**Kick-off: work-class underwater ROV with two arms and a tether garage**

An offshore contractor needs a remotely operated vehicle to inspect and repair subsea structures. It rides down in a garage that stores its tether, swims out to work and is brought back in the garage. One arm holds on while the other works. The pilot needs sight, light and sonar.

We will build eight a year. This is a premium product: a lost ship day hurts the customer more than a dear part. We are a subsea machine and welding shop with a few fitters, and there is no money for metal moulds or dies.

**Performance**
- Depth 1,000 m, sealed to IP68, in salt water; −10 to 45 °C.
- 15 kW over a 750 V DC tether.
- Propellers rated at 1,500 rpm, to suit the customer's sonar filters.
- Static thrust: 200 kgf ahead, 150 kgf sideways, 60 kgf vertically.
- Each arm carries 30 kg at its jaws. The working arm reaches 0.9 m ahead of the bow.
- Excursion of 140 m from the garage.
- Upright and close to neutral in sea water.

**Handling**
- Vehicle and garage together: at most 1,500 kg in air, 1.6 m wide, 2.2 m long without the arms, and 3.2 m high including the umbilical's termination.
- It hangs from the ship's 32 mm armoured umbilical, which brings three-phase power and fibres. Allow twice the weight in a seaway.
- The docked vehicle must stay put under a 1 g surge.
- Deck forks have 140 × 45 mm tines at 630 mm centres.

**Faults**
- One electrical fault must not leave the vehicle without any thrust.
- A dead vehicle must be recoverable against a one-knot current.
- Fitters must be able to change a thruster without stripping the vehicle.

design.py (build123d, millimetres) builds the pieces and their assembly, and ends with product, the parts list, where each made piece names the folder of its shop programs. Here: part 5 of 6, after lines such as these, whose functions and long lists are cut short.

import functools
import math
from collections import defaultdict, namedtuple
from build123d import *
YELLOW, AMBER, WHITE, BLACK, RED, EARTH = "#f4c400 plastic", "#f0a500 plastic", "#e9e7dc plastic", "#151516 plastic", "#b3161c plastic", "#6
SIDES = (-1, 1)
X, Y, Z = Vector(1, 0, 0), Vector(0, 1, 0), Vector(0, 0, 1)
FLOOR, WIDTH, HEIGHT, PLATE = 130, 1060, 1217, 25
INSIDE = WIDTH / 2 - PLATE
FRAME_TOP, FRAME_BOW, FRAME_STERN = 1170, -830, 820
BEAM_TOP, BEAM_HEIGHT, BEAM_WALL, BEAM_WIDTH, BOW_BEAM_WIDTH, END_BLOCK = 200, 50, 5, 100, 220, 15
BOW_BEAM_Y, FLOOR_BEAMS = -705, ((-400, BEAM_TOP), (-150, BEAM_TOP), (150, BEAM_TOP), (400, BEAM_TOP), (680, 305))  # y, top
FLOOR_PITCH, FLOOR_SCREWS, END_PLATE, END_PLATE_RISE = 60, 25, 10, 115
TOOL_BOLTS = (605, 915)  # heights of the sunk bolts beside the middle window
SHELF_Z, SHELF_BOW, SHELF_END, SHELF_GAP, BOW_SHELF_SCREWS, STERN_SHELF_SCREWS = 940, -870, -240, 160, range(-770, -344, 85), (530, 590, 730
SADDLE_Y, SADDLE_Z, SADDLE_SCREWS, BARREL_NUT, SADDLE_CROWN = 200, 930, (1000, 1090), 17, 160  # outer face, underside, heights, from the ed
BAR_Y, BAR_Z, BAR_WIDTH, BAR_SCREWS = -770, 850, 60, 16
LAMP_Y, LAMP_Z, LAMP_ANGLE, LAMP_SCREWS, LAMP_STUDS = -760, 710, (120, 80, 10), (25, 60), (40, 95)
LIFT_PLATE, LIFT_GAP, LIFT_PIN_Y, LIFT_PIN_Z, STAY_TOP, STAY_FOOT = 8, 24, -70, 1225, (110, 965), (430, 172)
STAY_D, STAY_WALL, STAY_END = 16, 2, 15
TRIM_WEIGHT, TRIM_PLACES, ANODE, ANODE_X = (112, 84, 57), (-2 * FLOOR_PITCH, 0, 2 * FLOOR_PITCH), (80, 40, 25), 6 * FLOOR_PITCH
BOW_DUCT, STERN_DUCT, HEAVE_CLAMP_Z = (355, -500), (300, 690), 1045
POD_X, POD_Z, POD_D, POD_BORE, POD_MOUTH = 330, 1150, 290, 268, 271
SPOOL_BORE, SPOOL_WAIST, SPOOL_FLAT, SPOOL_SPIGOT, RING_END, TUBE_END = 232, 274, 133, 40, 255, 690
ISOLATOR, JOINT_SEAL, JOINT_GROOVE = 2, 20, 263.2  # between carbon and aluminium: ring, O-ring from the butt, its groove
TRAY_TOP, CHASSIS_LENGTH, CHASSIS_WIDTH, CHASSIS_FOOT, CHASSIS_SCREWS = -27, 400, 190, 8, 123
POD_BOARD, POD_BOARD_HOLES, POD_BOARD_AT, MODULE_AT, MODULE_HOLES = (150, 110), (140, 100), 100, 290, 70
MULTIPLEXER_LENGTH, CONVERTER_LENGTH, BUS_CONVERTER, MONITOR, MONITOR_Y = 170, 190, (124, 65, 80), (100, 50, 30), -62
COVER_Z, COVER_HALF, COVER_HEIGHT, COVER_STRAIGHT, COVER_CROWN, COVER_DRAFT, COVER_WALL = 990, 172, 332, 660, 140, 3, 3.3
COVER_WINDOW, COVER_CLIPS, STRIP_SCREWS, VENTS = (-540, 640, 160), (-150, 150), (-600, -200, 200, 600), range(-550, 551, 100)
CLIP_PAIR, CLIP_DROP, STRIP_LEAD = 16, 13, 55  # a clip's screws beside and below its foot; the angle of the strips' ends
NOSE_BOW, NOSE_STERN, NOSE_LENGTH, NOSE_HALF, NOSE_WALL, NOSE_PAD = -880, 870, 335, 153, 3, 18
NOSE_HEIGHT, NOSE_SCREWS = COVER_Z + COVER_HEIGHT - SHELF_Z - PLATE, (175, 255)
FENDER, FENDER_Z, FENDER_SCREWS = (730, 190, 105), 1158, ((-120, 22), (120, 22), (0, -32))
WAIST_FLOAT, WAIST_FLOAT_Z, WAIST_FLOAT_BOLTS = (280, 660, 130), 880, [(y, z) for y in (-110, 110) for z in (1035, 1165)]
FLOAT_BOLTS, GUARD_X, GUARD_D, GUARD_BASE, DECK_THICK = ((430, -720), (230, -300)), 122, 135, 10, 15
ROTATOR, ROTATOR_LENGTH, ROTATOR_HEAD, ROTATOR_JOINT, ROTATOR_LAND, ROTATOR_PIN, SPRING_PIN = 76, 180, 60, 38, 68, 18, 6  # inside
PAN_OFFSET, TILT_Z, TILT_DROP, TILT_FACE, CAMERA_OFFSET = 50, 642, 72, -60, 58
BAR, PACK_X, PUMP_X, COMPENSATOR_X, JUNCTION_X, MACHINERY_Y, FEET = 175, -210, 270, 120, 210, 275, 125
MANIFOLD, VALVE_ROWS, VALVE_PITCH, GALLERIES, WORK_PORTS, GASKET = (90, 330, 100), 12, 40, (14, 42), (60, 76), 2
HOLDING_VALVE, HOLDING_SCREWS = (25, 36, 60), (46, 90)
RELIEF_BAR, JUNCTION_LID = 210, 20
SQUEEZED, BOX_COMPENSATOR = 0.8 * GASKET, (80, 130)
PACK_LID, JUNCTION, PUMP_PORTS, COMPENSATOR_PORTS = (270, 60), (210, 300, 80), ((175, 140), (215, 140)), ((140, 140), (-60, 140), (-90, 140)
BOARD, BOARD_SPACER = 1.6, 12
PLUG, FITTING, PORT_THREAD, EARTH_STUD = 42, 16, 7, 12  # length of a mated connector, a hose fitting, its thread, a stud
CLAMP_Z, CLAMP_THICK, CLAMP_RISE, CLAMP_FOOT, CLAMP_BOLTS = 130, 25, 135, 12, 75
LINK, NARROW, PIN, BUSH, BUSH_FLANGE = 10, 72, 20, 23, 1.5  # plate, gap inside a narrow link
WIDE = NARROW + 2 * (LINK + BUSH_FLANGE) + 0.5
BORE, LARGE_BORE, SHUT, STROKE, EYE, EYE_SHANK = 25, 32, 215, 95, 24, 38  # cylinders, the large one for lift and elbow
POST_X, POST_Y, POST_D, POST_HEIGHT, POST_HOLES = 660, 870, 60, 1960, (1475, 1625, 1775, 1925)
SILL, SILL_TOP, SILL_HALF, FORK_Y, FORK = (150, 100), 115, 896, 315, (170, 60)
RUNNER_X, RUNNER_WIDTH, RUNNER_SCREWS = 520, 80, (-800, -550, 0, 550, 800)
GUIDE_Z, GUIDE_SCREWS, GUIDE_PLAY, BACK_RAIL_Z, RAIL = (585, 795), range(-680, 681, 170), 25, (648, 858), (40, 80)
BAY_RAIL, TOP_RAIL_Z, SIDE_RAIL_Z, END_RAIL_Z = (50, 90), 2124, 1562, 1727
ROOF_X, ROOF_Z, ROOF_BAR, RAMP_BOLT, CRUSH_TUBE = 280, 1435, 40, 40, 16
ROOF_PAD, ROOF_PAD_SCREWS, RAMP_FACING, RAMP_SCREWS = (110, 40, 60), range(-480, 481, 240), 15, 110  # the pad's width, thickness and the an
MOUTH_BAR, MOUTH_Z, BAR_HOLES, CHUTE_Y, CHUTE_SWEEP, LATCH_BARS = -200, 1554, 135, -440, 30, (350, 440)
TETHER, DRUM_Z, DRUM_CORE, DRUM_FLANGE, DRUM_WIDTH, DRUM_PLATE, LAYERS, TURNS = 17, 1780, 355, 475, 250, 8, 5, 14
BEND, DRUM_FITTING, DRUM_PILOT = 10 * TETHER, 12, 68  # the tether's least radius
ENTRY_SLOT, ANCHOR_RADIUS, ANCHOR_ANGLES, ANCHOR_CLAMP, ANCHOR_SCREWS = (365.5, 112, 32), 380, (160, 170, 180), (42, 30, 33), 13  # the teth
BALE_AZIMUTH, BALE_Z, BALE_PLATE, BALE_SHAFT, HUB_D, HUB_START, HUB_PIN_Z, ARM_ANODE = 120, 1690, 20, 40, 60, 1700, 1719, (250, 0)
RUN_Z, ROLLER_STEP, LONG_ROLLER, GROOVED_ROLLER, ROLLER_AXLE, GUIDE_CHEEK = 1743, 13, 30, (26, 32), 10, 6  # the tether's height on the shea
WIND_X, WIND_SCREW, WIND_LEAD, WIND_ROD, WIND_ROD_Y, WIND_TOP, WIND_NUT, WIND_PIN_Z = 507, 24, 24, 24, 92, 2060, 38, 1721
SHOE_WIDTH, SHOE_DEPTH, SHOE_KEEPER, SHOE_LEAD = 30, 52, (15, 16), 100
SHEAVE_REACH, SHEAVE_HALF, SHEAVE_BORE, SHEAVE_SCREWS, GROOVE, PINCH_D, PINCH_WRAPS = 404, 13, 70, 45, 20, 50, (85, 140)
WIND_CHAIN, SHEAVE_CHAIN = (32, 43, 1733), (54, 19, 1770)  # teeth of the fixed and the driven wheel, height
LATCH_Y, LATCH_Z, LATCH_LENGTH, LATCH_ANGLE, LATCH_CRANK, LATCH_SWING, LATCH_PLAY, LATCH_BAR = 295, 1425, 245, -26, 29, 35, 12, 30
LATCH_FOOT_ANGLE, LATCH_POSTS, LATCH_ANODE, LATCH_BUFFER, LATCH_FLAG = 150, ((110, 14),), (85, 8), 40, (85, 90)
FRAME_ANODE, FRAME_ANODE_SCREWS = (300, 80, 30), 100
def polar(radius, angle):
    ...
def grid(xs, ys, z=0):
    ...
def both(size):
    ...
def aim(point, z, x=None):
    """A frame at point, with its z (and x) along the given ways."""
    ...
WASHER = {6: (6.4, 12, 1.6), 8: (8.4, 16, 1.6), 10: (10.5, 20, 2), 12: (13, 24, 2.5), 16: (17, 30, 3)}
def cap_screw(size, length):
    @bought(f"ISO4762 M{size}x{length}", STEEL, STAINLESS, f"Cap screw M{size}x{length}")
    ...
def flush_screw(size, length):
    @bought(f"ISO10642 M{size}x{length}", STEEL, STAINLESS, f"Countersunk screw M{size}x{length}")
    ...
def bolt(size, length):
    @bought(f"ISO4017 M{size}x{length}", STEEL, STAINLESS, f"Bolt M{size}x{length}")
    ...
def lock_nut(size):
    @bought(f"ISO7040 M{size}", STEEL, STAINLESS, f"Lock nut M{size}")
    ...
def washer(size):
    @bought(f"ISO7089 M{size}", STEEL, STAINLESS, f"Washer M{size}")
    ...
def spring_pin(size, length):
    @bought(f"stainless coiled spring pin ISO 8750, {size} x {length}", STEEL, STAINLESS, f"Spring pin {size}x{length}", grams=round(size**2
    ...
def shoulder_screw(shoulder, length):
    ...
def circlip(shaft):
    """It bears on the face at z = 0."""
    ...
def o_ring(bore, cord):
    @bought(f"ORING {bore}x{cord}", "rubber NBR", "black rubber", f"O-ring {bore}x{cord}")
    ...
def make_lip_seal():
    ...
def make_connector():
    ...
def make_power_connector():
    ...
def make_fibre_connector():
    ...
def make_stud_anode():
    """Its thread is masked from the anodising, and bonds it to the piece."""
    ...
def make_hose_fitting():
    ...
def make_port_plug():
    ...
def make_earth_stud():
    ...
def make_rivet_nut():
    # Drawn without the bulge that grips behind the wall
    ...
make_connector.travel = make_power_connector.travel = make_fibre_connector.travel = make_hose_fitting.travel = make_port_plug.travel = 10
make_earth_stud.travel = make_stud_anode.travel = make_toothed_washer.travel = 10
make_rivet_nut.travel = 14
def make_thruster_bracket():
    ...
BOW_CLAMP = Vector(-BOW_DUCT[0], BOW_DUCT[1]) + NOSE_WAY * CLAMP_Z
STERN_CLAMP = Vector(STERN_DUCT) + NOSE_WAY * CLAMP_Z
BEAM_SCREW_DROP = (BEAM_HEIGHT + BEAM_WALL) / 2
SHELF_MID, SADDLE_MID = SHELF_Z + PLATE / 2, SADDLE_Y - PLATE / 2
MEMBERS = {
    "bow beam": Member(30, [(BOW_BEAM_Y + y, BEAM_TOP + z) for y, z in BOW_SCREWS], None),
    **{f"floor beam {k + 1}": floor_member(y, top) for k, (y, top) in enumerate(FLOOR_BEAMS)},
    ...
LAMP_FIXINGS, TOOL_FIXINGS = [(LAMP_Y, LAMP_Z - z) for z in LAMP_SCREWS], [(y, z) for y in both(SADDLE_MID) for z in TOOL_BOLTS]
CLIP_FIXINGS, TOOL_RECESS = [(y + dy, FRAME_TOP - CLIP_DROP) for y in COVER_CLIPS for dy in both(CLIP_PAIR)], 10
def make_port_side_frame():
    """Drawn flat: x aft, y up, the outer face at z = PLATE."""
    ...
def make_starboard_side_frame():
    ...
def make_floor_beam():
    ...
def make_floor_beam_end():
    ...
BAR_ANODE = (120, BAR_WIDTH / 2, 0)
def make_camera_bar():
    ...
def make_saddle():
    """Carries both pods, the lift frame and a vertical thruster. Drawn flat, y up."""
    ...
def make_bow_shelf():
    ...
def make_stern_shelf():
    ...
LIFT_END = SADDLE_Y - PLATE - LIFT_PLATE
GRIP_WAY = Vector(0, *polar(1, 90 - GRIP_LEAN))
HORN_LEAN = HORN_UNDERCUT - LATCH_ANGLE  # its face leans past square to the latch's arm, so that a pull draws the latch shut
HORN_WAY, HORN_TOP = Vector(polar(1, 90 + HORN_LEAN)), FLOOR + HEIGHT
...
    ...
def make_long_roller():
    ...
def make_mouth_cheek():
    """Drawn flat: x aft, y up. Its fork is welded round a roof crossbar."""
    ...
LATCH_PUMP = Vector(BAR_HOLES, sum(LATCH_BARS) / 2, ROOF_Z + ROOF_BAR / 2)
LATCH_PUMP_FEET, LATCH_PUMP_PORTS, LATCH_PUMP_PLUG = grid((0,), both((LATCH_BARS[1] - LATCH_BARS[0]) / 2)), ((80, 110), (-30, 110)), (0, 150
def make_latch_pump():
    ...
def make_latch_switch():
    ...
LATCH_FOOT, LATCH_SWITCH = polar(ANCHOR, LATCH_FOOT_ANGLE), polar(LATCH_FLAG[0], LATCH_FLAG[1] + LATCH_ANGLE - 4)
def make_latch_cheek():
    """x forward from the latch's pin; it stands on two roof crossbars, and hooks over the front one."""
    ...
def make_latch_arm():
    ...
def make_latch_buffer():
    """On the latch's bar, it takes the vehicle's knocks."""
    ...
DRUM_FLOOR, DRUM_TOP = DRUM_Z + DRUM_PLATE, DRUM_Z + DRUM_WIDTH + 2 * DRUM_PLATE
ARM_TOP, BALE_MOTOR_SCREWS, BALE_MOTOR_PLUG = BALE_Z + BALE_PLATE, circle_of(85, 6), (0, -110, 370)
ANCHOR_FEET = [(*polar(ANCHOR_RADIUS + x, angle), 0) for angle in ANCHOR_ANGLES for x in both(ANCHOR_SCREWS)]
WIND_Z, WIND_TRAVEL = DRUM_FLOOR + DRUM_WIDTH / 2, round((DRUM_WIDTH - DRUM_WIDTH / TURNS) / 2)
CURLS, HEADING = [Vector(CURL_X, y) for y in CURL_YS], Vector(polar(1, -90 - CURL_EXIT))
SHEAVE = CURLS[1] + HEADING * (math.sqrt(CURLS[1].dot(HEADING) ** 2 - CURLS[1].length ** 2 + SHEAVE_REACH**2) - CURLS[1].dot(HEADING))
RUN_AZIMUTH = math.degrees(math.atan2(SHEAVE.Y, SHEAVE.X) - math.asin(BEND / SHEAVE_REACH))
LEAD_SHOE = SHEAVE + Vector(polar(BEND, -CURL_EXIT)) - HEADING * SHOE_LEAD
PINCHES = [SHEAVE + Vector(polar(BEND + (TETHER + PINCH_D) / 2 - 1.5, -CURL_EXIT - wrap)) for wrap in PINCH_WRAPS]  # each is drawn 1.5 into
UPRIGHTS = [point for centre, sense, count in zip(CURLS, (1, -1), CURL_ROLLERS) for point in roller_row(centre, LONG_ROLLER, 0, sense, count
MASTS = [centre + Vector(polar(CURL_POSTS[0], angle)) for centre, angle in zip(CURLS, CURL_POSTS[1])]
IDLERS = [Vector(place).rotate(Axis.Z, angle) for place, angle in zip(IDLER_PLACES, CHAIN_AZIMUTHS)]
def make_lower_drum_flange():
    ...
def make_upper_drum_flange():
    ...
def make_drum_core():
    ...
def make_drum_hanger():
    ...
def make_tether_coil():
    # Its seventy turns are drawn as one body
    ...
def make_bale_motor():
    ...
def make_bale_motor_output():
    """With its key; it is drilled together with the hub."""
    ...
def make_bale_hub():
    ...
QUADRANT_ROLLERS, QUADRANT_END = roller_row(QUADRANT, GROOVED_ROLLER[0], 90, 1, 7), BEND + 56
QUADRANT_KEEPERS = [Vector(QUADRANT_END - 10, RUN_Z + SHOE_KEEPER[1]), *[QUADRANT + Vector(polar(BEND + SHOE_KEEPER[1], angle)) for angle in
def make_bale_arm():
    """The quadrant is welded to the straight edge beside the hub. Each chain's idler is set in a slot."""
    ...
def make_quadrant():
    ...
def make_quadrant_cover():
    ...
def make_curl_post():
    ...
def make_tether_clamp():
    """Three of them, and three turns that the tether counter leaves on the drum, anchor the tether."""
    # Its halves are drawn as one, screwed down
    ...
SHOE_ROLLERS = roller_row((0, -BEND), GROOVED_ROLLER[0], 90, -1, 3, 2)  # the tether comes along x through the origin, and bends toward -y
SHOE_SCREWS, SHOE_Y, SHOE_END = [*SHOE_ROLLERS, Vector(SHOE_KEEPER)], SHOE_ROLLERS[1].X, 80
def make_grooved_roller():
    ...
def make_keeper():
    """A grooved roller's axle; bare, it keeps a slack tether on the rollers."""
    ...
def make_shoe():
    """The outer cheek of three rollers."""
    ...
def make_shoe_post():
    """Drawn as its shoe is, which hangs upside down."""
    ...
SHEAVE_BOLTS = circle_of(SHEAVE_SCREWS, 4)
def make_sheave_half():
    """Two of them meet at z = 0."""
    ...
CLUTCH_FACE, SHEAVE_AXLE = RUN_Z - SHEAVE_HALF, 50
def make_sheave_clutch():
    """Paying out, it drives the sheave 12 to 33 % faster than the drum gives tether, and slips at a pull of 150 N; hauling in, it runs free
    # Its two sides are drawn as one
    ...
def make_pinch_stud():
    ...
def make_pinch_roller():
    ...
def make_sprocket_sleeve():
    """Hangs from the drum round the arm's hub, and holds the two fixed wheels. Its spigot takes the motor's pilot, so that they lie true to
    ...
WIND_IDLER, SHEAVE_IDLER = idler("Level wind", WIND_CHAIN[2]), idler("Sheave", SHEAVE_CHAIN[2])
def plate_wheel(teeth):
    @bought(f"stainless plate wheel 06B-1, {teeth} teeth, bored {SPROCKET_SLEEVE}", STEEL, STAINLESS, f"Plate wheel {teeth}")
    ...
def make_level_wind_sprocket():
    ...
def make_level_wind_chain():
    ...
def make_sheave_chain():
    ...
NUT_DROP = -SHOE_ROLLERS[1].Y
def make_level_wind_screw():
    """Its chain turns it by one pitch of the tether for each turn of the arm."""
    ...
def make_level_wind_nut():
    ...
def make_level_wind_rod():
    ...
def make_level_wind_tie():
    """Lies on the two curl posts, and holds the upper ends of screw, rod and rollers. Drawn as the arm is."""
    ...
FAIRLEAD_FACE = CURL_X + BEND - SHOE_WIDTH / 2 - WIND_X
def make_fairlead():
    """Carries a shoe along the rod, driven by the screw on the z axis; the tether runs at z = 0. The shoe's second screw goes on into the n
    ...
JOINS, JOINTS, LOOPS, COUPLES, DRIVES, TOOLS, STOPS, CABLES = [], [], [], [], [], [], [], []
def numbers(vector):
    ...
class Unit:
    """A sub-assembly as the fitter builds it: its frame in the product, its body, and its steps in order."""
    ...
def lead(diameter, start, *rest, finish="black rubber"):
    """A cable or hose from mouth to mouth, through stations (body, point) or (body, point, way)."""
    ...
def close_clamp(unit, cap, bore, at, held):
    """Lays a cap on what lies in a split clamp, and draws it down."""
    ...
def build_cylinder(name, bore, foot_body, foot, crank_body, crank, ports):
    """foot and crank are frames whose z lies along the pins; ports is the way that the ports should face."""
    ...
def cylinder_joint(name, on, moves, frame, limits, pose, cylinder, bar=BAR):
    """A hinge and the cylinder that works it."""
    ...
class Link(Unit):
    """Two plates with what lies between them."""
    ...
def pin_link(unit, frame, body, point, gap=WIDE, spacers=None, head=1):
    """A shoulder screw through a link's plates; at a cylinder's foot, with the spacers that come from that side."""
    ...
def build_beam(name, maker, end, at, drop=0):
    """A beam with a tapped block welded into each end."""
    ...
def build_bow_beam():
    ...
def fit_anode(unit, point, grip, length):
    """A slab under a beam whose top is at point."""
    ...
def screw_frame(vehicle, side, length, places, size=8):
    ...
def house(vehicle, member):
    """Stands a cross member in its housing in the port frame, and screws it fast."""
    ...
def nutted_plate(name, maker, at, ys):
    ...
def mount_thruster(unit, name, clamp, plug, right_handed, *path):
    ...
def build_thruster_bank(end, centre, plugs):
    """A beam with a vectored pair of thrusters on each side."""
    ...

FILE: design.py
def build_frame(vehicle):
    """Returns the machinery's ports and, for each side, the plugs of its thrusters (bow upper and lower, stern upper and lower, vertical) and of its lamps."""
    thrusters, lamps = {side: [] for side in SIDES}, {}
    flat = lambda x: aim((x, 0, 0), X, Y)
    vehicle.put(make_port_side_frame, flat(INSIDE))
    members = [build_bow_beam()]
    members += [build_beam(f"floor beam {k + 1}", make_floor_beam, make_floor_beam_end, Pos(0, y, top), BEAM_SCREW_DROP) for k, (y, top) in enumerate(FLOOR_BEAMS)]
    for beam, x in zip(members, [0] + [ANODE_X] * len(FLOOR_BEAMS)):
        fit_anode(beam, (x, 0, 0), BEAM_WALL, 45)
        house(vehicle, beam)
    machinery = fit_machinery(vehicle)
    members = [build_thruster_bank(end, centre, thrusters) for end, centre in (("bow", BOW_CLAMP), ("stern", STERN_CLAMP))]
    members += [nutted_plate("bow shelf", make_bow_shelf, Pos(0, 0, SHELF_Z), BOW_SHELF_SCREWS), nutted_plate("stern shelf", make_stern_shelf, Pos(0, 0, SHELF_Z), STERN_SHELF_SCREWS)]
    members += [nutted_plate(f"saddle {k + 1}", make_saddle, aim((0, side * SADDLE_MID + PLATE / 2, 0), -Y, X), SADDLE_SCREWS) for k, side in enumerate(SIDES)]
    bar = Unit("camera bar", "vehicle", Pos(0, BAR_Y, BAR_Z))
    bar.put(make_camera_bar)
    bar.fasten(make_stud_anode, [BAR_ANODE], Y)
    for member in (*members, bar):
        house(vehicle, member)
    vehicle.put(make_starboard_side_frame, flat(-INSIDE), -X, 30)
    for length in sorted({member.length for member in MEMBERS.values()}):
        screw_frame(vehicle, -1, length, [place for member in MEMBERS.values() if member.length == length for place in member.screws])
    for side in SIDES:
        lamps[side] = fit_lamps(vehicle, side)
        screw_frame(vehicle, side, 35, LAMP_FIXINGS)
        vehicle.washered(bolt(10, 35), 10, [(side * (WIDTH / 2 - TOOL_RECESS), y, z) for y, z in TOOL_FIXINGS], side * X)  # tools bolt on here
        for y, z in TOOL_FIXINGS:  # washers and nuts come in through the middle window
            for maker, x in ((washer(10), INSIDE), (lock_nut(10), INSIDE - WASHER[10][2])):
                vehicle.step([vehicle.place(maker, aim((side * x, y, z), -side * X))], path=[[-side * 30, 0, 0], [0, -y, sum(TOOL_BOLTS) / 2 - z], [side * 300, 0, 0]])

    lift = Unit("lift frame", "vehicle")
    ends = [lift.place(make_lift_end_plate, aim((0, side * (LIFT_END + LIFT_PLATE / 2) + LIFT_PLATE / 2, 0), -Y, X)) for side in SIDES]
    lift.step(ends[:1])
    cheeks = [lift.place(make_lift_cheek, flat(side * (LIFT_GAP + LIFT_PLATE) / 2 - LIFT_PLATE / 2), weld=ends) for side in SIDES]
    lift.step(cheeks, Y, 20)
    lift.step(ends[1:], Y, 20)
    face = -Vector(0, *polar(1, HORN_LEAN))
    lift.put(make_horn_plate, aim((0, horn_edge(HORN_TOP - 2).X, HORN_TOP - 2), face, X), face, 20, weld=cheeks)
    lift.put(make_tether_grip, aim((0, LIFT_PIN_Y, LIFT_PIN_Z), GRIP_WAY, X), Z, 80)
    lift.bolt_through(bolt(12, 60), 12, [(LIFT_GAP / 2 + LIFT_PLATE, LIFT_PIN_Y, LIFT_PIN_Z)], X, LIFT_GAP + 2 * LIFT_PLATE)
    vehicle.take(lift, Z, 230)
    for end in SIDES:
        for side in SIDES:
            top, foot = (Vector(side * x, end * (SADDLE_Y + STAY_D / 2), z) for x, z in (STAY_TOP, STAY_FOOT))
            vehicle.put(make_stay, aim(top, foot - top, (end * Y).cross(foot - top)), end * Y, 12)
        face = end * (SADDLE_Y + 2 * STAY_WALL)
        vehicle.bolt_through(bolt(8, 50), 8, grid(both(STAY_TOP[0]), (face,), STAY_TOP[1]), end * Y, 2 * STAY_WALL + PLATE + LIFT_PLATE)
        vehicle.bolt_through(bolt(8, 20), 8, grid(both(STAY_FOOT[0]), (face,), STAY_FOOT[1]), end * Y, 2 * STAY_WALL + BEAM_WALL)
    for side, end in zip(SIDES, ("bow", "stern")):
        clamp = aim((0, side * (SADDLE_Y + CLAMP_RISE), HEAVE_CLAMP_Z), -Z, -side * X)
        vehicle.put(make_thruster_bracket, clamp, Z, 130)
        vehicle.bolt_through(bolt(8, 60), 8, grid(both(CLAMP_BOLTS), (side * (SADDLE_Y + CLAMP_FOOT),), HEAVE_CLAMP_Z), side * Y, CLAMP_FOOT + PLATE + LIFT_PLATE)
        thrusters[side].append(mount_thruster(vehicle, f"{end} vertical thruster", clamp, side * X, side > 0, side * Y * 50, Z * 450))
    cheek = LIFT_GAP / 2 + LIFT_PLATE
    for side in SIDES:
        vehicle.step([vehicle.place(make_waist_float, aim((side * cheek, 0, WAIST_FLOAT_Z), side * X, side * Y))], path=[[side * 160, 0, 0], [0, 0, 820]])
        vehicle.washered(bolt(8, 140), 8, [(side * (cheek + WAIST_FLOAT[2]), y, z) for y, z in WAIST_FLOAT_BOLTS], side * X)
    (y, top), stack = FLOOR_BEAMS[-1], BEAM_WALL + TRIM_WEIGHT[2]
    for z, path in ((top, [[0, 0, 5], [0, 300, 0]]), (top - stack, [[0, 0, -60], [0, 300, 0]])):  # the lead balances the arms, and leaves the vehicle just afloat
        vehicle.step([vehicle.place(make_trim_weight, Pos(x, y, z)) for x in TRIM_PLACES], path=path)
    vehicle.bolt_through(bolt(8, 130), 8, grid(TRIM_PLACES, (y,), top - stack), -Z, stack + TRIM_WEIGHT[2])
    return machinery, thrusters, lamps


def fit_machinery(vehicle):
    """Valve pack, power unit, junction box and sensors on the floor. Returns their ports and plugs by name."""
    under, ends = BEAM_TOP - BEAM_WALL, {}

    def stand(unit, feet):
        vehicle.take(unit, Z, 25)
        vehicle.fasten(cap_screw(8, 16), [unit.point(foot) - Z * BEAM_WALL for foot in feet], -Z)

    pack = Unit("valve pack", "vehicle", Pos(PACK_X, MACHINERY_Y, BEAM_TOP))
    width, length, height = MANIFOLD
    pack.put(make_manifold)
    pack.fasten(make_solenoid_valve, VALVES, Z)
    supply = [(0, length / 2, z) for z in GALLERIES]
    pack.fasten(make_supply_fitting, supply, Y)
    pack.fasten(make_gallery_plug, [(0, -length / 2, z) for z in GALLERIES], -Y)
    for side in SIDES:
        pack.step([pack.place(make_holding_valve, aim((side * width / 2, y, 0), side * X, side * Y)) for y in VALVE_YS], side * X, 10)
        face = side * (width / 2 + HOLDING_VALVE[0])
        pack.fasten(cap_screw(5, 35), [(face, y, z) for y in VALVE_YS for z in HOLDING_SCREWS], side * X)
        ports = [(face, y, z) for y in VALVE_YS for z in WORK_PORTS]
        if side > 0:
            pack.fasten(make_port_plug, [ports.pop(), ports.pop()], X)  # the spare function
        pack.fasten(make_hose_fitting, ports, side * X)
        ends[side] = [pack.mouth(port, side * X, FITTING) for port in ports]
    pack.put(make_valve_gasket, Pos(0, 0, height + (SQUEEZED - GASKET) / 2), Z, 55)
    pack.put(make_valve_lid, Pos(0, 0, height + SQUEEZED), Z, 55)
    top = height + SQUEEZED + PACK_LID[1]
    pack.fasten(cap_screw(6, 70), raised(PACK_SCREWS, top), Z)
    pack.fasten(make_connector, [(0, -80, top)], Z)
    pack.fasten(make_hose_fitting, [(0, 80, top)], Z)
    chain = [Vector(x, y, height + 45) for x, y in [(-VALVE_ROWS, VALVE_YS[0]), *[(VALVE_ROWS, y) for y in VALVE_YS], *[(-VALVE_ROWS, y) for y in VALVE_YS[:0:-1]]]]
    pack.wire(4, ((0, -80, top - 7), -Z), (chain[0] + Y * 5, Y))  # 24 V and the bus run from valve to valve
    for here, there in zip(chain, chain[1:]):
        way = (there - here).normalized()
        pack.wire(4, (here + way * 5, way), (there - way * 5, -way))
    ends["valves"], ends["supply"] = pack.mouth((0, -80, top), Z, PLUG), [pack.mouth(point, Y, 28) for point in supply]
    stand(pack, PUMP_FEET)

    for maker, x, feet in ((make_power_unit, PUMP_X, PUMP_FEET), (make_compensator, COMPENSATOR_X, COMPENSATOR_FEET)):
        vehicle.put(maker, Pos(x, MACHINERY_Y, BEAM_TOP), Z, 25)
        vehicle.fasten(cap_screw(8, 16), [(x + dx, MACHINERY_Y + dy, under) for dx, dy, _ in feet], -Z)

    box = Unit("junction box", "vehicle", Pos(JUNCTION_X, -MACHINERY_Y, BEAM_TOP))
    box.put(make_junction_box)
    box.put(make_terminal_block, Pos(0, 0, 20), Z, 70)
    box.fasten(cap_screw(5, 10), grid((0,), both(70), 23), Z)
    box.fasten(make_power_connector, JUNCTION_PLUGS[::2], Y)
    box.fasten(make_fibre_connector, JUNCTION_PLUGS[1::2], Y)
    box.fasten(make_tether_penetrator, [TETHER_GLAND], Y)
    box.fasten(make_hose_fitting, [JUNCTION_PORT], -X)
    box.fasten(make_earth_stud, [JUNCTION_EARTH], Z)
    box.put(make_junction_gasket, Pos(0, 0, JUNCTION[2] + (SQUEEZED - GASKET) / 2), Z, 10)
    box.put(make_junction_lid, Pos(0, 0, JUNCTION[2] + SQUEEZED), Z, 10)
    box.washered(cap_screw(6, 35), 6, raised(JUNCTION_SCREWS, JUNCTION[2] + SQUEEZED + JUNCTION_LID), Z)
    lead(3, box.mouth((25, 0, 45), X, 0), box.mouth(JUNCTION_EARTH, Z, EARTH_STUD), finish=EARTH)
    ends["boxes"] = [pack.mouth((0, 80, top), Z, FITTING), box.mouth(JUNCTION_PORT, -X, FITTING)]
    for k, (x, y, z) in enumerate([*JUNCTION_PLUGS, TETHER_GLAND]):
        box.wire((8, 3, 8, 3, 10)[k], ((x, y - (7 if k < 4 else 14), z), -Y), ((x, y - 30, z), -Y), ((9 * k - 18, 60, z), Y))
    ends["junction"], ends["tether"] = [box.mouth(point, Y, PLUG) for point in JUNCTION_PLUGS], box.mouth(TETHER_GLAND, Y, 55)
    stand(box, grid(both(1.5 * FLOOR_PITCH), both(FEET)))

    for maker, x, height in ((make_compass, -FLOOR_PITCH, 160), (make_depth_sensor, -3 * FLOOR_PITCH, 140)):
        vehicle.put(maker, Pos(x, FLOOR_BEAMS[1][0], BEAM_TOP), Z, 25)
        vehicle.fasten(cap_screw(8, 16), [(x, FLOOR_BEAMS[1][0], under)], -Z)
        ends[maker.piece] = vehicle.mouth((x, FLOOR_BEAMS[1][0], BEAM_TOP), Z, height)
    foot = Vector(0, MACHINERY_Y + FEET, BEAM_TOP)
    vehicle.put(make_box_compensator, Pos(foot), Z, 25)
    vehicle.fasten(cap_screw(8, 16), [foot - Z * BEAM_WALL], -Z)
    ends["oil"] = [vehicle.mouth(foot + Vector(outlet), Z, FITTING) for outlet in BOX_OUTLETS]
    return ends

def fit_pod(vehicle, side, hand):
    """Returns its fourteen plugs, from the bow aft."""
    flat = Vector(side, 0, -1).normalized()
    pod = Unit(f"{hand} pod", "vehicle", aim((side * POD_X, 0, POD_Z), -side * Y, flat))
    pod.put(make_pod_spool)
    pod.fasten(make_power_connector, [POWER_PLUG], X)
    pod.fasten(make_fibre_connector, [FIBRE_PLUG], X)
    pod.fasten(make_connector, [point for point in POD_PLUGS if point not in (POWER_PLUG, FIBRE_PLUG)], X)
    pod.fasten(make_stud_anode, SPOOL_ANODES, polar(1, -45))
    pod.fasten(make_port_plug, [VACUUM_PORT], -Y)
    bridge = Unit(f"{hand} heat bridge", "vehicle", pod.at)
    bridge.put(make_heat_bridge)
    bridge.put(make_bus_converter, aim((0, BRIDGE_FACE, 0), -Y, X), Y, 20)
    bridge.fasten(cap_screw(5, 12), [Vector(foot) + Y * 4 for foot in BUS_CONVERTER_FEET], Y)
    pod.take(bridge, path=[numbers(pod.way(Y) * 10), numbers(pod.way(Z) * 300)])
    pod.fasten(make_sealing_screw, BRIDGE_FIXINGS, -Y)
    trays = []
    for end, board, module, stud in ((-1, make_control_board, make_multiplexer, make_leak_sensor), (1, make_fuse_board, make_converter, make_earth_stud)):
        tray = Unit(f"{hand} {board.piece.lower()} chassis", "vehicle", aim((side * POD_X, end * SPOOL_END, POD_Z), end * Y, -end * X))
        foot = tray.put(make_chassis_foot)
        tray.put(make_chassis, way=Z, travel=20, weld=foot)
        tray.fasten(make_board_spacer, BOARD_POSTS, Y)
        tray.put(board, aim((0, BOARD_TOP - BOARD, POD_BOARD_AT), Y, X), Y, 20)
        tray.fasten(cap_screw(3, 6), [(x, BOARD_TOP, z) for x, _, z in BOARD_POSTS], Y)
        tray.put(module, Pos(0, TRAY_TOP, MODULE_AT), Y, 20)
        tray.fasten(cap_screw(5, 8), [Vector(point) + Y * 3 for point in MODULE_FEET], Y)
        tray.fasten(stud, [TRAY_STUD], Y)
        if end > 0:
            tray.put(make_insulation_monitor, Pos(0, MONITOR_Y, 0), -Z, 20)
            tray.fasten(cap_screw(5, 12), raised(MONITOR_FEET, -4), -Z)
        out = -side * end * Z
        trays.append(tray)
        pod.put(o_ring(260, 5), Pos(out * POD_SEAL_Z), out, 20)
        pod.take(tray, out, 100)
        pod.fasten(flush_screw(5, 16), [Vector(*polar(CHASSIS_SCREWS, angle)) + out * (SPOOL_END + CHASSIS_FOOT) for angle in CHASSIS_ANGLES], out)
        shell = Unit(f"{hand} {board.piece.lower()} shell", "vehicle", pod.at * aim((0, 0, 0), out, X * out.Z))
        tube = shell.put(make_shell_tube)
        for maker, butt, way in ((make_shell_ring, RING_END, -Z), (make_shell_dome, TUBE_END, Z)):
            closure = Unit(f"{shell.name} {maker.piece.split()[-1]}", "vehicle", shell.at)
            metal = closure.put(maker, glue=tube)
            closure.put(make_isolating_ring, aim((0, 0, butt), -way), -way, 35, glue=[metal, tube])
            closure.put(o_ring(263, 3), Pos(Z * butt - way * JOINT_SEAL), -way, 15)
            shell.take(closure, way, 40)
        pod.take(shell, out, 460)
        for way in SHELL_SCREWS:
            pod.fasten(flush_screw(6, 20), [way * POD_D / 2 + out * SHELL_SCREW_Z], way)
    vehicle.take(pod, Z, 200)
    for y in both(SADDLE_MID):
        for maker, z in ((washer(10), SADDLE_Z), (bolt(10, 90), SADDLE_Z - WASHER[10][2])):
            vehicle.step([vehicle.place(maker, aim((side * POD_X, y, z), -Z))], path=[[0, 0, -98], [0, -y, 0], [side * 300, 0, 0]])
    plugs = sorted(POD_PLUGS, key=lambda point: (round(pod.point(point).Y), pod.point(point).Z))
    wire_pod([pod.mouth(point, -X, 7) for point in plugs], bridge, *trays, side)
    return [pod.mouth(point, X, PLUG) for point in plugs]


def fit_bow_floats(vehicle):
    for side in SIDES:
        wing = lambda z, thick: Pos(0, 0, z) if side > 0 else Pos(0, 0, z + thick) * Rot(0, 180, 0)
        vehicle.put(make_lower_float, wing(SHELF_Z - 45, 45), -Y, 650)
        slab = vehicle.put(make_upper_float, wing(SHELF_Z + PLATE, PLATE), Z, 220)
        points = [Vector(side * x, y, COVER_Z) for x, y in FLOAT_BOLTS]
        vehicle.washered(bolt(8, 110), 8, points, Z)
        vehicle.washered(lock_nut(8), 8, [point - Z * (2 * PLATE + 45) for point in points], -Z)
        vehicle.put(make_side_float, Pos(side * (INSIDE - 24), -405, COVER_Z), Z, 200, glue=slab)


def fit_covers(vehicle):
    for side, hand in zip(SIDES, ("starboard", "port")):
        cover = Unit(f"{hand} cover", "vehicle", Pos(side * POD_X, 0, COVER_Z))
        shell = cover.put(make_pod_cover)
        cover.step([cover.place(make_cover_filling, glue=shell)], in_place="poured")
        cover.put(make_rubbing_strip, Pos(0, 0, COVER_HEIGHT), Z, 10)
        cover.fasten(flush_screw(6, 40), grid((0,), STRIP_SCREWS, COVER_HEIGHT + PLATE), Z)
        cover.washered(lock_nut(6), 6, grid((0,), STRIP_SCREWS, COVER_HEIGHT - COVER_WALL), -Z)
        for k, y in enumerate(COVER_CLIPS):
            clip = Unit(f"{hand} cover clip {k + 1}", "vehicle", cover.at * aim((0, y, 0), Z, side * X))
            body = clip.put(make_cover_clip, glue=shell)
            clip.fasten(make_clip_insert, grid((CLIP_FACE,), both(CLIP_PAIR), CLIP_FOOT - CLIP_DROP), X, press=body)
            cover.take(clip, side * X, 20)
        cover.step([cover.place(make_inner_clip, aim((0, y, 0), Z, -side * X), glue=shell) for y in both(SADDLE_MID)], -side * X, 20)
        vehicle.take(cover, Z, 340)
        screw_frame(vehicle, side, 35, CLIP_FIXINGS, 6)
        vehicle.washered(cap_screw(6, 30), 6, grid((side * (POD_X - CLIP_SCREW),), both(SADDLE_MID), FRAME_TOP + 8), Z)
    for side, end, face in ((1, "bow", NOSE_BOW), (-1, "stern", NOSE_STERN)):
        nose = Unit(f"{end} float", "vehicle", aim((0, face, SHELF_Z + PLATE), Z, side * X))
        skin = nose.put(make_float_skin)
        for points, way in SKIN_PADS:
            nose.fasten(make_threaded_insert, points, -way, press=skin)  # melted in
        nose.step([nose.place(make_float_filling, glue=skin)], in_place="poured")
        if end == "bow":
            nose.put(make_fender, Pos(0, 0, FENDER_Z - SHELF_Z - PLATE), -Y, 20)
            nose.washered(cap_screw(8, 50), 8, [Vector(point) - Y * 34 for point in FENDER_POINTS], -Y)
            deck = Unit("sensor deck", "vehicle", nose.at * Pos(0, DECK_Y, NOSE_HEIGHT))
            deck.put(make_sensor_deck)
            for x, sensor in zip(both(GUARD_X), (make_sonar, make_transponder)):
                deck.put(make_sensor_guard, Pos(x, 0, DECK_THICK), Z, 20)
                deck.washered(cap_screw(6, 25), 6, grid((x - 48, x + 48), (0,), DECK_THICK + GUARD_BASE), Z)
                deck.put(sensor, Pos(x, 0, DECK_THICK), Z, 90)
                deck.fasten(flush_screw(8, 25), [(x, 0, 0)], -Z)
            nose.take(deck, Z, 20)
            nose.washered(cap_screw(8, 30), 8, [Vector(point) + Z * DECK_THICK for point in DECK_SCREWS], Z)
        vehicle.take(nose, -side * Y, 360)
        vehicle.washered(bolt(8, 40), 8, [nose.point(foot) - Z * PLATE for foot in NOSE_FEET], -Z)


def build_rotator(name, on, moves, at):
    """Returns the unit, its can, its shaft, and its plug and oil port."""
    unit = Unit(f"{name} rotator", on, at)
    head = unit.put(make_rotator_head)
    spindle = Unit(f"{name} shaft", moves, at)
    shaft = spindle.put(make_rotator_shaft)
    spindle.bearing(6003, ROTATOR_BEARINGS[1], Z, 55, (moves, shaft), (on, None))
    spindle.put(circlip(17), aim((0, 0, ROTATOR_BEARINGS[1] + 10), -Z), Z, 45)
    unit.take(spindle, Z, 70)
    unit.bearing(6003, ROTATOR_BEARINGS[0], -Z, 35, (moves, shaft), (on, None))
    unit.put(circlip(17), Pos(0, 0, ROTATOR_BEARINGS[0]), -Z, 25, moves)
    unit.put(make_lip_seal, aim((0, 0, -1), -Z), Z, 45, press=head)
    motor = [unit.place(make_gearmotor), unit.place(make_gearmotor_output, body=moves)]
    unit.step(motor, -Z, 25)
    unit.fasten(cap_screw(4, 12), raised(GEARMOTOR_SCREWS, -ROTATOR_HEAD - 6), -Z)
    unit.put(o_ring(63, 3), Pos(0, 0, ROTATOR_SEAL_Z), -Z, 130)
    shell = Unit(f"{name} can", on, at)
    can = shell.put(make_rotator_can)
    shell.fasten(make_connector, [ROTATOR_PLUG], -Z)
    shell.fasten(make_hose_fitting, [ROTATOR_PORT], -Z)
    unit.take(shell, -Z, 135)
    for way in CAN_SCREWS:
        unit.fasten(flush_screw(4, 10), [way * ROTATOR / 2 + Z * CAN_SCREW_Z], way)
    # Two leads, for motor and brake and for the potentiometer, lie in two turns round the motor: they reach the socket while the can is still off.
    for side, diameter in zip(SIDES, (4, 3)):
        coil = [((*polar(-MOTOR_SOCKET[1], angle), -160 + 2.5 * side + (angle + 45) / 9), (*polar(1, angle + 90), 0.24)) for angle in range(-45, 586, 45)]
        unit.wire(diameter, (Vector(ROTATOR_PLUG) + Vector(2 * side, 0, 7), Z), *coil, (Vector(MOTOR_SOCKET) - X * 3 * side, -Z))
    unit.joint(name, "hinge", on, moves, range=[-90, 90])
    DRIVES.append({"joint": name, "by": motor, "rated": 35, "peak": 50, "speed": 20, "brake": True})
    return unit, can, shaft, unit.mouth(ROTATOR_PLUG, -Z, PLUG), unit.mouth(ROTATOR_PORT, -Z, FITTING)


PAN_Y = BAR_Y - BAR_WIDTH / 2 - PAN_OFFSET


def fit_cameras(vehicle):
    """Returns the plugs of pan, tilt and both cameras, and the oil ports of pan and tilt."""
    unit = Unit("pan and tilt", "camera pan")
    pan, pan_can, pan_shaft, pan_plug, pan_port = build_rotator("camera pan", "vehicle", "camera pan", aim((0, PAN_Y, TILT_Z + TILT_DROP + 2), -Z, Y))
    tilt, tilt_can, tilt_shaft, tilt_plug, tilt_port = build_rotator("camera tilt", "camera pan", "camera tilt", aim((TILT_FACE, PAN_Y, TILT_Z), -X, Z))
    saddle = aim((0, PAN_Y, TILT_Z), X, -Y)
    unit.take(pan)
    hub = unit.put(make_tilt_saddle, saddle, -Z, 35)
    unit.put(spring_pin(SPRING_PIN, 24), aim((-12, PAN_Y, TILT_Z + TILT_DROP + 2 - ROTATOR_PIN), X), X, 30, press=[hub, pan_shaft])
    unit.take(tilt, -Z, 45)
    close_clamp(unit, make_rotator_cap, ROTATOR, saddle, tilt_can)
    middle = Vector(TILT_FACE - 2 - ROTATOR_CLAMP - 7, PAN_Y, TILT_Z)
    yoke = unit.put(make_camera_yoke, aim(middle, -Y, X), -X, 35, "camera tilt")
    unit.put(spring_pin(SPRING_PIN, 24), aim((TILT_FACE - ROTATOR_PIN, PAN_Y - 12, TILT_Z), Y), -Y, 30, "camera tilt", press=[yoke, tilt_shaft])
    unit.body, plugs = "camera tilt", [pan_plug, tilt_plug]
    for up in SIDES:
        at = aim(middle + Z * up * CAMERA_OFFSET, -Y, up * X)
        camera = [unit.place(make_camera, at), unit.place(make_camera_bezel, at)]
        unit.step(camera, up * Z, 45)
        close_clamp(unit, make_rotator_cap, ROTATOR, at, camera[0])
        plugs.append(unit.mouth(at.position, Y, 95))
    clamp = aim((0, PAN_Y, BAR_Z), Z, -X)
    vehicle.put(make_pan_saddle, clamp, -Y, 20)
    vehicle.fasten(cap_screw(8, 75), grid(both(40), (BAR_Y + BAR_WIDTH / 2,), BAR_Z), Y)
    vehicle.take(unit, -Y, 200)
    close_clamp(vehicle, make_rotator_cap, ROTATOR, clamp, pan_can)
    return plugs, (pan_port, tilt_port)


def fit_lamps(vehicle, side):
    unit = Unit(f"{'port' if side > 0 else 'starboard'} lamps", "vehicle")
    unit.put(make_lamp_bracket, aim((side * INSIDE, LAMP_Y, LAMP_Z), -Z, -side * X))
    dome, flood = (Vector(side * (INSIDE - stud), LAMP_Y, LAMP_Z) for stud in LAMP_STUDS)
    unit.step([unit.place(make_dome_lamp, Pos(dome)), unit.place(make_lamp_dome, Pos(dome))], Z, 30)
    unit.fasten(lock_nut(8), [dome - Z * LAMP_ANGLE[2]], -Z)
    unit.put(make_flood_lamp, aim(flood - Z * 46, -Y, X), -Z, 25)
    unit.fasten(lock_nut(8), [flood], Z)
    vehicle.take(unit, -Y, 150)
    return [unit.mouth(dome + Z * 20, Y, 45), unit.mouth(flood - Z * 46, Y, 70)]


def fit_frame_anode(unit, tube, middle, way):
    """On the inner face of a tube that lies along y."""
    nuts = [Vector(middle) + Y * y for y in both(FRAME_ANODE_SCREWS)]
    unit.fasten(make_rivet_nut, nuts, way, crimp=tube)
    unit.put(make_frame_anode, aim(middle, way, Y), way, 20)
    unit.fasten(cap_screw(6, 45), [nut + way * FRAME_ANODE[2] for nut in nuts], way)


def build_base(garage):
    """Returns the buffers."""
    base = Unit("garage base", "garage")
    along = lambda side, x, z: aim((side * x, 0, z), Z, side * Y)  # x along the garage, y inboard
    sills = [base.place(make_sill, along(side, SILL_X, SILL_Z)) for side in SIDES]
    base.step(sills[:1])
    cross = [base.place(make_base_beam, Pos(0, y, SILL_Z), weld=sills) for y in both(SILL_HALF - 40)] + [base.place(make_fork_tube, Pos(0, y, SILL_Z), weld=sills) for y in both(FORK_Y)]
    base.step(cross, X, 20)
    base.step(sills[1:], X, 20)
    posts = []
    for side, sill in zip(SIDES, sills):
        for end in SIDES:
            base.put(make_sill_cap, aim((side * SILL_X, end * SILL_HALF, SILL_Z), end * Y, X), end * Y, 10, weld=sill)
        pair = [base.place(make_post, Pos(side * POST_X, y, 0), weld=sill) for y in both(POST_Y)]
        base.step(pair, side * X, 20)
        base.step([base.place(make_guide_rail, along(side, POST_FACE - RAIL[0] / 2, z), weld=pair) for z in GUIDE_Z], -side * X, 20)
        posts.append(pair)
    base.step([base.place(make_back_rail, aim((0, BACK_FACE + RAIL[0] / 2, z), Z, -X), weld=[pair[1] for pair in posts]) for z in BACK_RAIL_Z], Y, 20)
    garage.take(base)
    for side, sill in zip(SIDES, sills):
        garage.fasten(make_rivet_nut, grid((side * RUNNER_X,), RUNNER_SCREWS, SILL_TOP), Z, crimp=sill)
        fit_frame_anode(garage, sill, (side * SILL_INSIDE, 0, SILL_Z), -side * X)
        garage.put(make_runner, along(side, RUNNER_X, SILL_TOP), Z, 20)
        garage.fasten(flush_screw(6, 30), grid((side * RUNNER_X,), RUNNER_SCREWS, FLOOR), Z)
        garage.step([garage.place(make_guide_strip, along(side, POST_FACE - RAIL[0], z)) for z in GUIDE_Z], -side * X, 20)
        garage.fasten(cap_screw(8, 25), [(side * (POST_FACE - RAIL[0] + 3), y, z) for y in GUIDE_SCREWS for z in GUIDE_Z], side * X, travel=70)
    back = BACK_FACE + 3
    buffers = [garage.place(make_buffer, aim((x, BACK_FACE, BACK_RAIL_Z[0]), -Y)) for x in both(BUFFER_X)]
    garage.step(buffers, -Y, 20)
    garage.put(make_back_pad, aim((0, BACK_FACE, BACK_RAIL_Z[1]), -Y, X), -Y, 20)
    garage.fasten(cap_screw(8, 25), grid(both(BUFFER_X), (back,), BACK_RAIL_Z[0]) + grid(both(PAD_SCREWS), (back,), BACK_RAIL_Z[1]), Y, travel=70)
    for side in SIDES:
        garage.step([garage.place(make_rail_clamp, aim((side * POST_X, BACK_FACE, z), -Y, X)) for z in BACK_RAIL_Z], path=[[0, -POST_D - 10, 0], [side * 150, 0, 0]])
    garage.fasten(cap_screw(8, 25), [(x, back, z) for x in RAIL_CLAMP_XS for z in BACK_RAIL_Z], Y, travel=70)
    home = aim((-BUFFER_X, BACK_FACE, BACK_RAIL_Z[1]), -Y, -X)
    garage.step([garage.place(make_home_switch, home), garage.place(make_home_plunger, home)], -Y, 20)
    garage.fasten(cap_screw(8, 16), [(-BUFFER_X, back, BACK_RAIL_Z[1])], Y, travel=70)
    return buffers


def fit_roller(unit, name, at, way):
    unit.step([unit.place(make_roller_axle, at), unit.place(make_long_roller, at, name)], way, 40)
    Unit("", unit.body, unit.at * at).joint(name, "hinge", unit.body, name, (0, 0, 8))


def fit_guide(unit, name, at, side, length, body=None, cover=make_shoe, rollers=SHOE_ROLLERS, screws=SHOE_SCREWS):
    """Screws grooved rollers, keepers and their cover on from one side of their frame."""
    frame = Unit("", body or unit.body, unit.at * at)
    frame.steps = unit.steps
    frame.step([frame.place(make_keeper, Pos(point - Z * SHOE_WIDTH / 2)) for point in screws], side * Z, 10)
    names = [f"{name} roller {k + 1}" for k in range(len(rollers))]
    frame.step([frame.place(make_grooved_roller, Pos(point), roller) for point, roller in zip(rollers, names)], side * Z, SHOE_WIDTH + 5)
    frame.put(cover, Pos(0, 0, side * (SHOE_WIDTH + GUIDE_CHEEK) / 2 - GUIDE_CHEEK / 2), side * Z, 10)
    frame.fasten(cap_screw(6, length), [point + Z * side * (SHOE_WIDTH / 2 + GUIDE_CHEEK) for point in screws], side * Z)
    for point, roller in zip(rollers, names):
        frame.joint(roller, "hinge", frame.body, roller, point)


BALE = Rot(0, 0, BALE_AZIMUTH)
KEYED = Rot(0, 0, RUN_AZIMUTH + 180)  # the hub's keyway lies opposite the quadrant


def build_bale_arm():
    """Returns the unit, its hub, and the driven wheels of level wind and sheave."""
    arm, plate = Unit("bale arm", "bale arm", BALE), Unit("bale arm weldment", "bale arm", BALE)
    web = plate.put(make_bale_arm, Pos(0, 0, BALE_Z))
    hub = plate.put(make_bale_hub, KEYED, Z, 20, weld=web)
    run = Vector(polar(1, RUN_AZIMUTH))
    quadrant = aim((0, 0, 0), run.cross(Z), run)
    plate.put(make_quadrant, quadrant * Pos(0, 0, -SHOE_WIDTH / 2 - LINK), run.cross(Z), 20, weld=web)
    plate.step([plate.place(make_curl_post, Pos(point + Z * ARM_TOP), weld=web) for point in MASTS], Z, 20)
    shoe = aim(LEAD_SHOE + Z * RUN_Z, Z.cross(-HEADING), -HEADING)
    plate.put(make_shoe_post, shoe * Pos(0, 0, -SHOE_WIDTH / 2 - LINK), Z, 20, weld=web)
    arm.take(plate)
    fit_guide(arm, "quadrant", quadrant, 1, 45, cover=make_quadrant_cover, rollers=QUADRANT_ROLLERS, screws=QUADRANT_ROLLERS + QUADRANT_KEEPERS)
    arm.put(make_anode, Pos(*ARM_ANODE, BALE_Z - ANODE[2]), -Z, 10)
    arm.bolt_through(bolt(8, 60), 8, [(*ARM_ANODE, ARM_TOP)], Z, BALE_PLATE + ANODE[2])
    fit_guide(arm, "lead shoe", shoe, 1, 45)
    for (stud, wheel), point in zip((WIND_IDLER, SHEAVE_IDLER), IDLERS):
        name, at = wheel.piece.lower(), Pos(point + Z * ARM_TOP)
        arm.step([arm.place(stud, at), arm.place(wheel, at, name)], Z, 45)
        arm.washered(lock_nut(12), 12, [point + Z * BALE_Z], -Z)
        arm.joint(name, "hinge", "bale arm", name, (at * wheel()).center())

    sheave = Unit("sheave", "sheave", BALE * Pos(SHEAVE))
    clutch = sheave.put(make_sheave_clutch)
    for way in (-Z, Z):
        sheave.put(make_sheave_half, aim((0, 0, RUN_Z), way), Z, 50)
    sheave.fasten(flush_screw(6, 35), raised(SHEAVE_BOLTS, RUN_Z + SHEAVE_HALF), Z)
    arm.take(sheave, path=[numbers(arm.way(HEADING) * 15), [0, 0, 100]])
    arm.fasten(shoulder_screw(PIN, SHEAVE_AXLE), [SHEAVE + Z * (ARM_TOP + SHEAVE_AXLE)], Z)
    sheave.joint("sheave", "hinge", "bale arm", "sheave", (0, 0, RUN_Z))
    for k, point in enumerate(PINCHES):
        name, at = f"pinch roller {k + 1}", Pos(point + Z * ARM_TOP)
        arm.step([arm.place(make_pinch_stud, at), arm.place(make_pinch_roller, at, name)], Z, 60)
        arm.joint(name, "hinge", "bale arm", name, point + Z * RUN_Z)

    arm.fasten(make_bush, [(WIND_X, 0, ARM_TOP)], Z, press=web)
    wind = Unit("level wind", "bale arm", BALE * Pos(WIND_X, 0, 0))
    screw = [wind.place(make_level_wind_screw, body="level wind screw"), wind.place(make_level_wind_nut, Pos(0, 0, WIND_Z - NUT_DROP), "fairlead")]
    wind.step(screw)
    wind.put(make_fairlead, Pos(0, 0, WIND_Z), Z, 220, "fairlead")
    fit_guide(wind, "fairlead", aim((FAIRLEAD_FACE + SHOE_WIDTH / 2, SHOE_Y, WIND_Z), -X, -Y), -1, 55, "fairlead")
    sprocket = wind.put(make_level_wind_sprocket, way=-Z, travel=45, body="level wind screw")
    wind.put(spring_pin(6, 40), aim((-20, 0, WIND_PIN_Z), X), X, 45, "level wind screw", press=[sprocket, screw[0]])
    wind.put(make_level_wind_rod, Pos(0, WIND_ROD_Y, (ARM_TOP + WIND_TOP) / 2), Z, 240)
    arm.take(wind, Z, 360)
    arm.fasten(bolt(12, 40), [(WIND_X, WIND_ROD_Y, BALE_Z)], -Z)
    for k, point in enumerate(UPRIGHTS):
        fit_roller(arm, f"curl roller {k + 1}", Pos(point + Z * ARM_TOP), Z)
    arm.fasten(cap_screw(8, 35), raised(UPRIGHTS, BALE_Z), -Z)
    tie = Unit("level wind tie", "bale arm", BALE)
    strap = tie.put(make_level_wind_tie, Pos(0, 0, WIND_TOP))
    tie.fasten(make_bush, [(WIND_X, 0, WIND_TOP)], -Z, press=strap)
    arm.take(tie, Z, 15)
    arm.fasten(bolt(12, 30), raised([(WIND_X, WIND_ROD_Y, 0), *MASTS], WIND_TOP + LINK), Z)
    arm.fasten(cap_screw(8, 25), raised(UPRIGHTS, WIND_TOP + LINK), Z)
    wind.joint("level wind screw", "hinge", "bale arm", "level wind screw", (0, 0, ARM_TOP))
    wind.joint("fairlead", "slide", "bale arm", "fairlead", (0, WIND_ROD_Y, WIND_Z), range=list(both(WIND_TRAVEL)))
    # The nut turns back at each end of its travel; the ratio is that of one way
    COUPLES.append({"follows": "fairlead", "drive": "level wind screw", "ratio": WIND_LEAD / 360, "between": screw[::-1], "unit": True})
    return arm, hub, (sprocket, clutch)


def build_drum():
    drum, core = Unit("tether drum", "garage"), Unit("drum weldment", "garage")
    flange = core.put(make_lower_drum_flange, Pos(0, 0, DRUM_Z))
    shell = core.put(make_drum_core, Pos(0, 0, DRUM_FLOOR), Z, 20, weld=flange)
    lid = core.put(make_upper_drum_flange, Pos(0, 0, DRUM_TOP - DRUM_PLATE), Z, 20, weld=shell)
    core.step([core.place(make_drum_hanger, Pos(point + Z * DRUM_TOP), weld=lid) for point in HANGERS], Z, 20)
    collar = core.put(make_sprocket_sleeve, aim((0, 0, DRUM_Z), -Z), -Z, 20, weld=flange)
    fixed = [core.put(plate_wheel(teeth), Pos(0, 0, z), -Z, 55, weld=collar) for teeth, _, z in (SHEAVE_CHAIN, WIND_CHAIN)][::-1]
    drum.take(core)
    drum.step([drum.place(make_tether_clamp, Rot(0, 0, angle) * Pos(ANCHOR_RADIUS, 0, DRUM_TOP)) for angle in ANCHOR_ANGLES], Z, 20)
    drum.fasten(cap_screw(6, 40), raised(ANCHOR_FEET, DRUM_TOP + ANCHOR_CLAMP[2]), Z)
    drum.step([drum.place(make_tether_coil, Pos(0, 0, DRUM_FLOOR))], in_place="wound")
    motor = [drum.place(make_bale_motor, Pos(0, 0, DRUM_FLOOR)), drum.place(make_bale_motor_output, BALE * KEYED, "bale arm")]
    drum.step(motor, Z, 360)
    drum.bonded(cap_screw(8, 20), raised(BALE_MOTOR_SCREWS, DRUM_FLOOR + DRUM_FITTING), Z)
    # The arm turns all round; its encoder stops it with three turns left on the drum. Each turn puts one twist into the 2.5 m that it pays out, and winding in takes it out again, so there is no slip ring.
    drum.joint("bale arm", "hinge", "garage", "bale arm", (0, 0, DRUM_Z))
    arm, hub, driven = build_bale_arm()
    drum.take(arm, -Z, 380)
    keyed = Unit("", "bale arm", BALE * KEYED)
    drum.put(spring_pin(10, HUB_D), keyed.at * aim((0, -HUB_D / 2, HUB_PIN_Z), Y), keyed.way(Y), HUB_D + 5, "bale arm", press=[hub, motor[1]])
    for joint, maker, wheels in zip(("level wind screw", "sheave"), (make_level_wind_chain, make_sheave_chain), zip(driven, fixed)):
        chain = drum.place(maker, BALE, "bale arm")
        drum.step([chain], in_place="wound")
        COUPLES.append({"follows": joint, "drive": "bale arm", "between": list(wheels), "belt": chain, "planet": True})
    DRIVES.append({"joint": "bale arm", "by": motor, "rated": 400, "peak": 600, "speed": 60, "brake": True})
    return drum

def build_cradle():
    """The pads that hold the vehicle down, the mouth's rollers and the latch. Returns the unit and the latch cylinder's ports."""
    cradle, frame, under = Unit("cradle", "garage"), Unit("cradle weldment", "garage"), ROOF_Z - ROOF_BAR / 2
    roof = [frame.place(make_roof_rail, aim((side * ROOF_X, 0, ROOF_Z), Z, -side * Y)) for side in SIDES]
    frame.step(roof[:1])
    bars = [frame.place(make_roof_crossbar, Pos(0, y, ROOF_Z), weld=roof) for y in (MOUTH_BAR, *LATCH_BARS)]
    chute = frame.place(make_chute, aim((ROOF_X - ROOF_BAR / 2, CHUTE_Y, under + GUIDE_RADIUS), -X, -Z), weld=roof)
    frame.step([*bars, chute], X, 20)
    frame.step(roof[1:], X, 20)
    ramps = {}
    for side, rail in zip(SIDES, roof):
        for end in SIDES:
            way = Vector(0, end, 1).normalized()
            at = aim(Vector(side * ROOF_X, end * ROOF_END, ROOF_Z) + way * RAMP / 2, (0, -end, 1), way)
            ramp = frame.put(make_ramp, at, way, 20, weld=rail)
            frame.put(make_ramp_foot, aim((side * ROOF_X, end * (BAY_Y - BAY_RAIL[0] / 2), RAMP_TOP), Z, side * X), Z, 20, weld=ramp)
            ramps[ramp] = Unit("", "garage", at * aim((0, 0, -ROOF_BAR / 2), -Z))
    pivot = aim((0, LATCH_Y, LATCH_Z), -X, -Y)
    cheeks = [frame.place(make_latch_cheek, pivot * Pos(0, 0, side * (NARROW + LINK) / 2 - LINK / 2), weld=bars[1:]) for side in SIDES]
    frame.step(cheeks, Z, 70)
    frame.step([frame.place(make_mouth_cheek, aim((x, 0, 0), X, Y), weld=bars[0]) for x in (ROLLER_SPAN / 2, -ROLLER_SPAN / 2 - GUIDE_CHEEK)], Y, 50)
    cradle.take(frame)
    for side, rail in zip(SIDES, roof):
        cradle.fasten(make_rivet_nut, grid((side * ROOF_X,), ROOF_PAD_SCREWS, under), -Z, crimp=rail)
        cradle.put(make_roof_pad, aim((side * ROOF_X, 0, under), Z, -side * Y), -Z, 20)
        cradle.fasten(flush_screw(6, 55), grid((side * ROOF_X,), ROOF_PAD_SCREWS, under - ROOF_PAD[1]), -Z)
    for ramp, face in ramps.items():
        nuts, out = [face.point((x, 0, 0)) for x in both(RAMP_SCREWS)], face.way(Z)
        cradle.fasten(make_rivet_nut, nuts, out, crimp=ramp)
        cradle.put(make_ramp_facing, face.at, out, 20)
        cradle.fasten(flush_screw(6, 30), [nut + out * RAMP_FACING for nut in nuts], out)
    for k, point in enumerate(MOUTH_ROLLERS):
        fit_roller(cradle, f"mouth roller {k + 1}", aim((-ROLLER_SPAN / 2, point.X, point.Y), X), Vector(0, *tuple(point - MOUTH)[:2]))
    for side in SIDES:
        cradle.fasten(cap_screw(8, 20), [(side * (ROLLER_SPAN / 2 + GUIDE_CHEEK), point.X, point.Y) for point in MOUTH_ROLLERS], side * X)
    cradle.put(make_latch_pump, Pos(LATCH_PUMP), Z, 20)
    cradle.bonded(cap_screw(8, 55), [LATCH_PUMP + Vector(foot) - Z * ROOF_BAR for foot in LATCH_PUMP_FEET], -Z)

    fork = Link("", "garage", pivot)
    fork.steps = cradle.steps
    fork.bushes(cheeks, [(0, 0)])
    latch = Link("latch", "latch", pivot * Rot(0, 0, LATCH_ANGLE))
    plates = latch.plates(make_latch_arm, WIDE, LATCH_POSTS, make_wide_post, anode=LATCH_ANODE)
    latch.put(make_latch_buffer, Pos(LATCH_LENGTH, 0, 0.25 - WIDE / 2), X, 50)
    pin_link(latch, latch.at, "latch", (LATCH_LENGTH, 0))
    cylinder = build_cylinder("latch", BORE, "garage", pivot * Pos(*LATCH_FOOT), "latch", latch.at * Pos(*LATCH_LUG), Z)
    latch.pin_crank(cylinder, LATCH_LUG, plates, WIDE)
    cradle.take(latch, path=[[0, -25, 25], [0, 0, 120], [0, 25, 25], [0, 0, 150]])
    pin_link(cradle, pivot, "latch", (0, 0))
    pin_link(cradle, pivot, "garage", LATCH_FOOT, NARROW, spacers=Y)
    fork.step([fork.place(make_latch_switch, Pos(*LATCH_SWITCH, -NARROW / 2))], path=[numbers(fork.way(Z) * (LINK + 5)), [0, 0, 250]])
    cylinder_joint("latch", "garage", "latch", latch.at, (0, LATCH_SWING), 0, cylinder, LATCH_BAR)
    return cradle, cylinder.ports
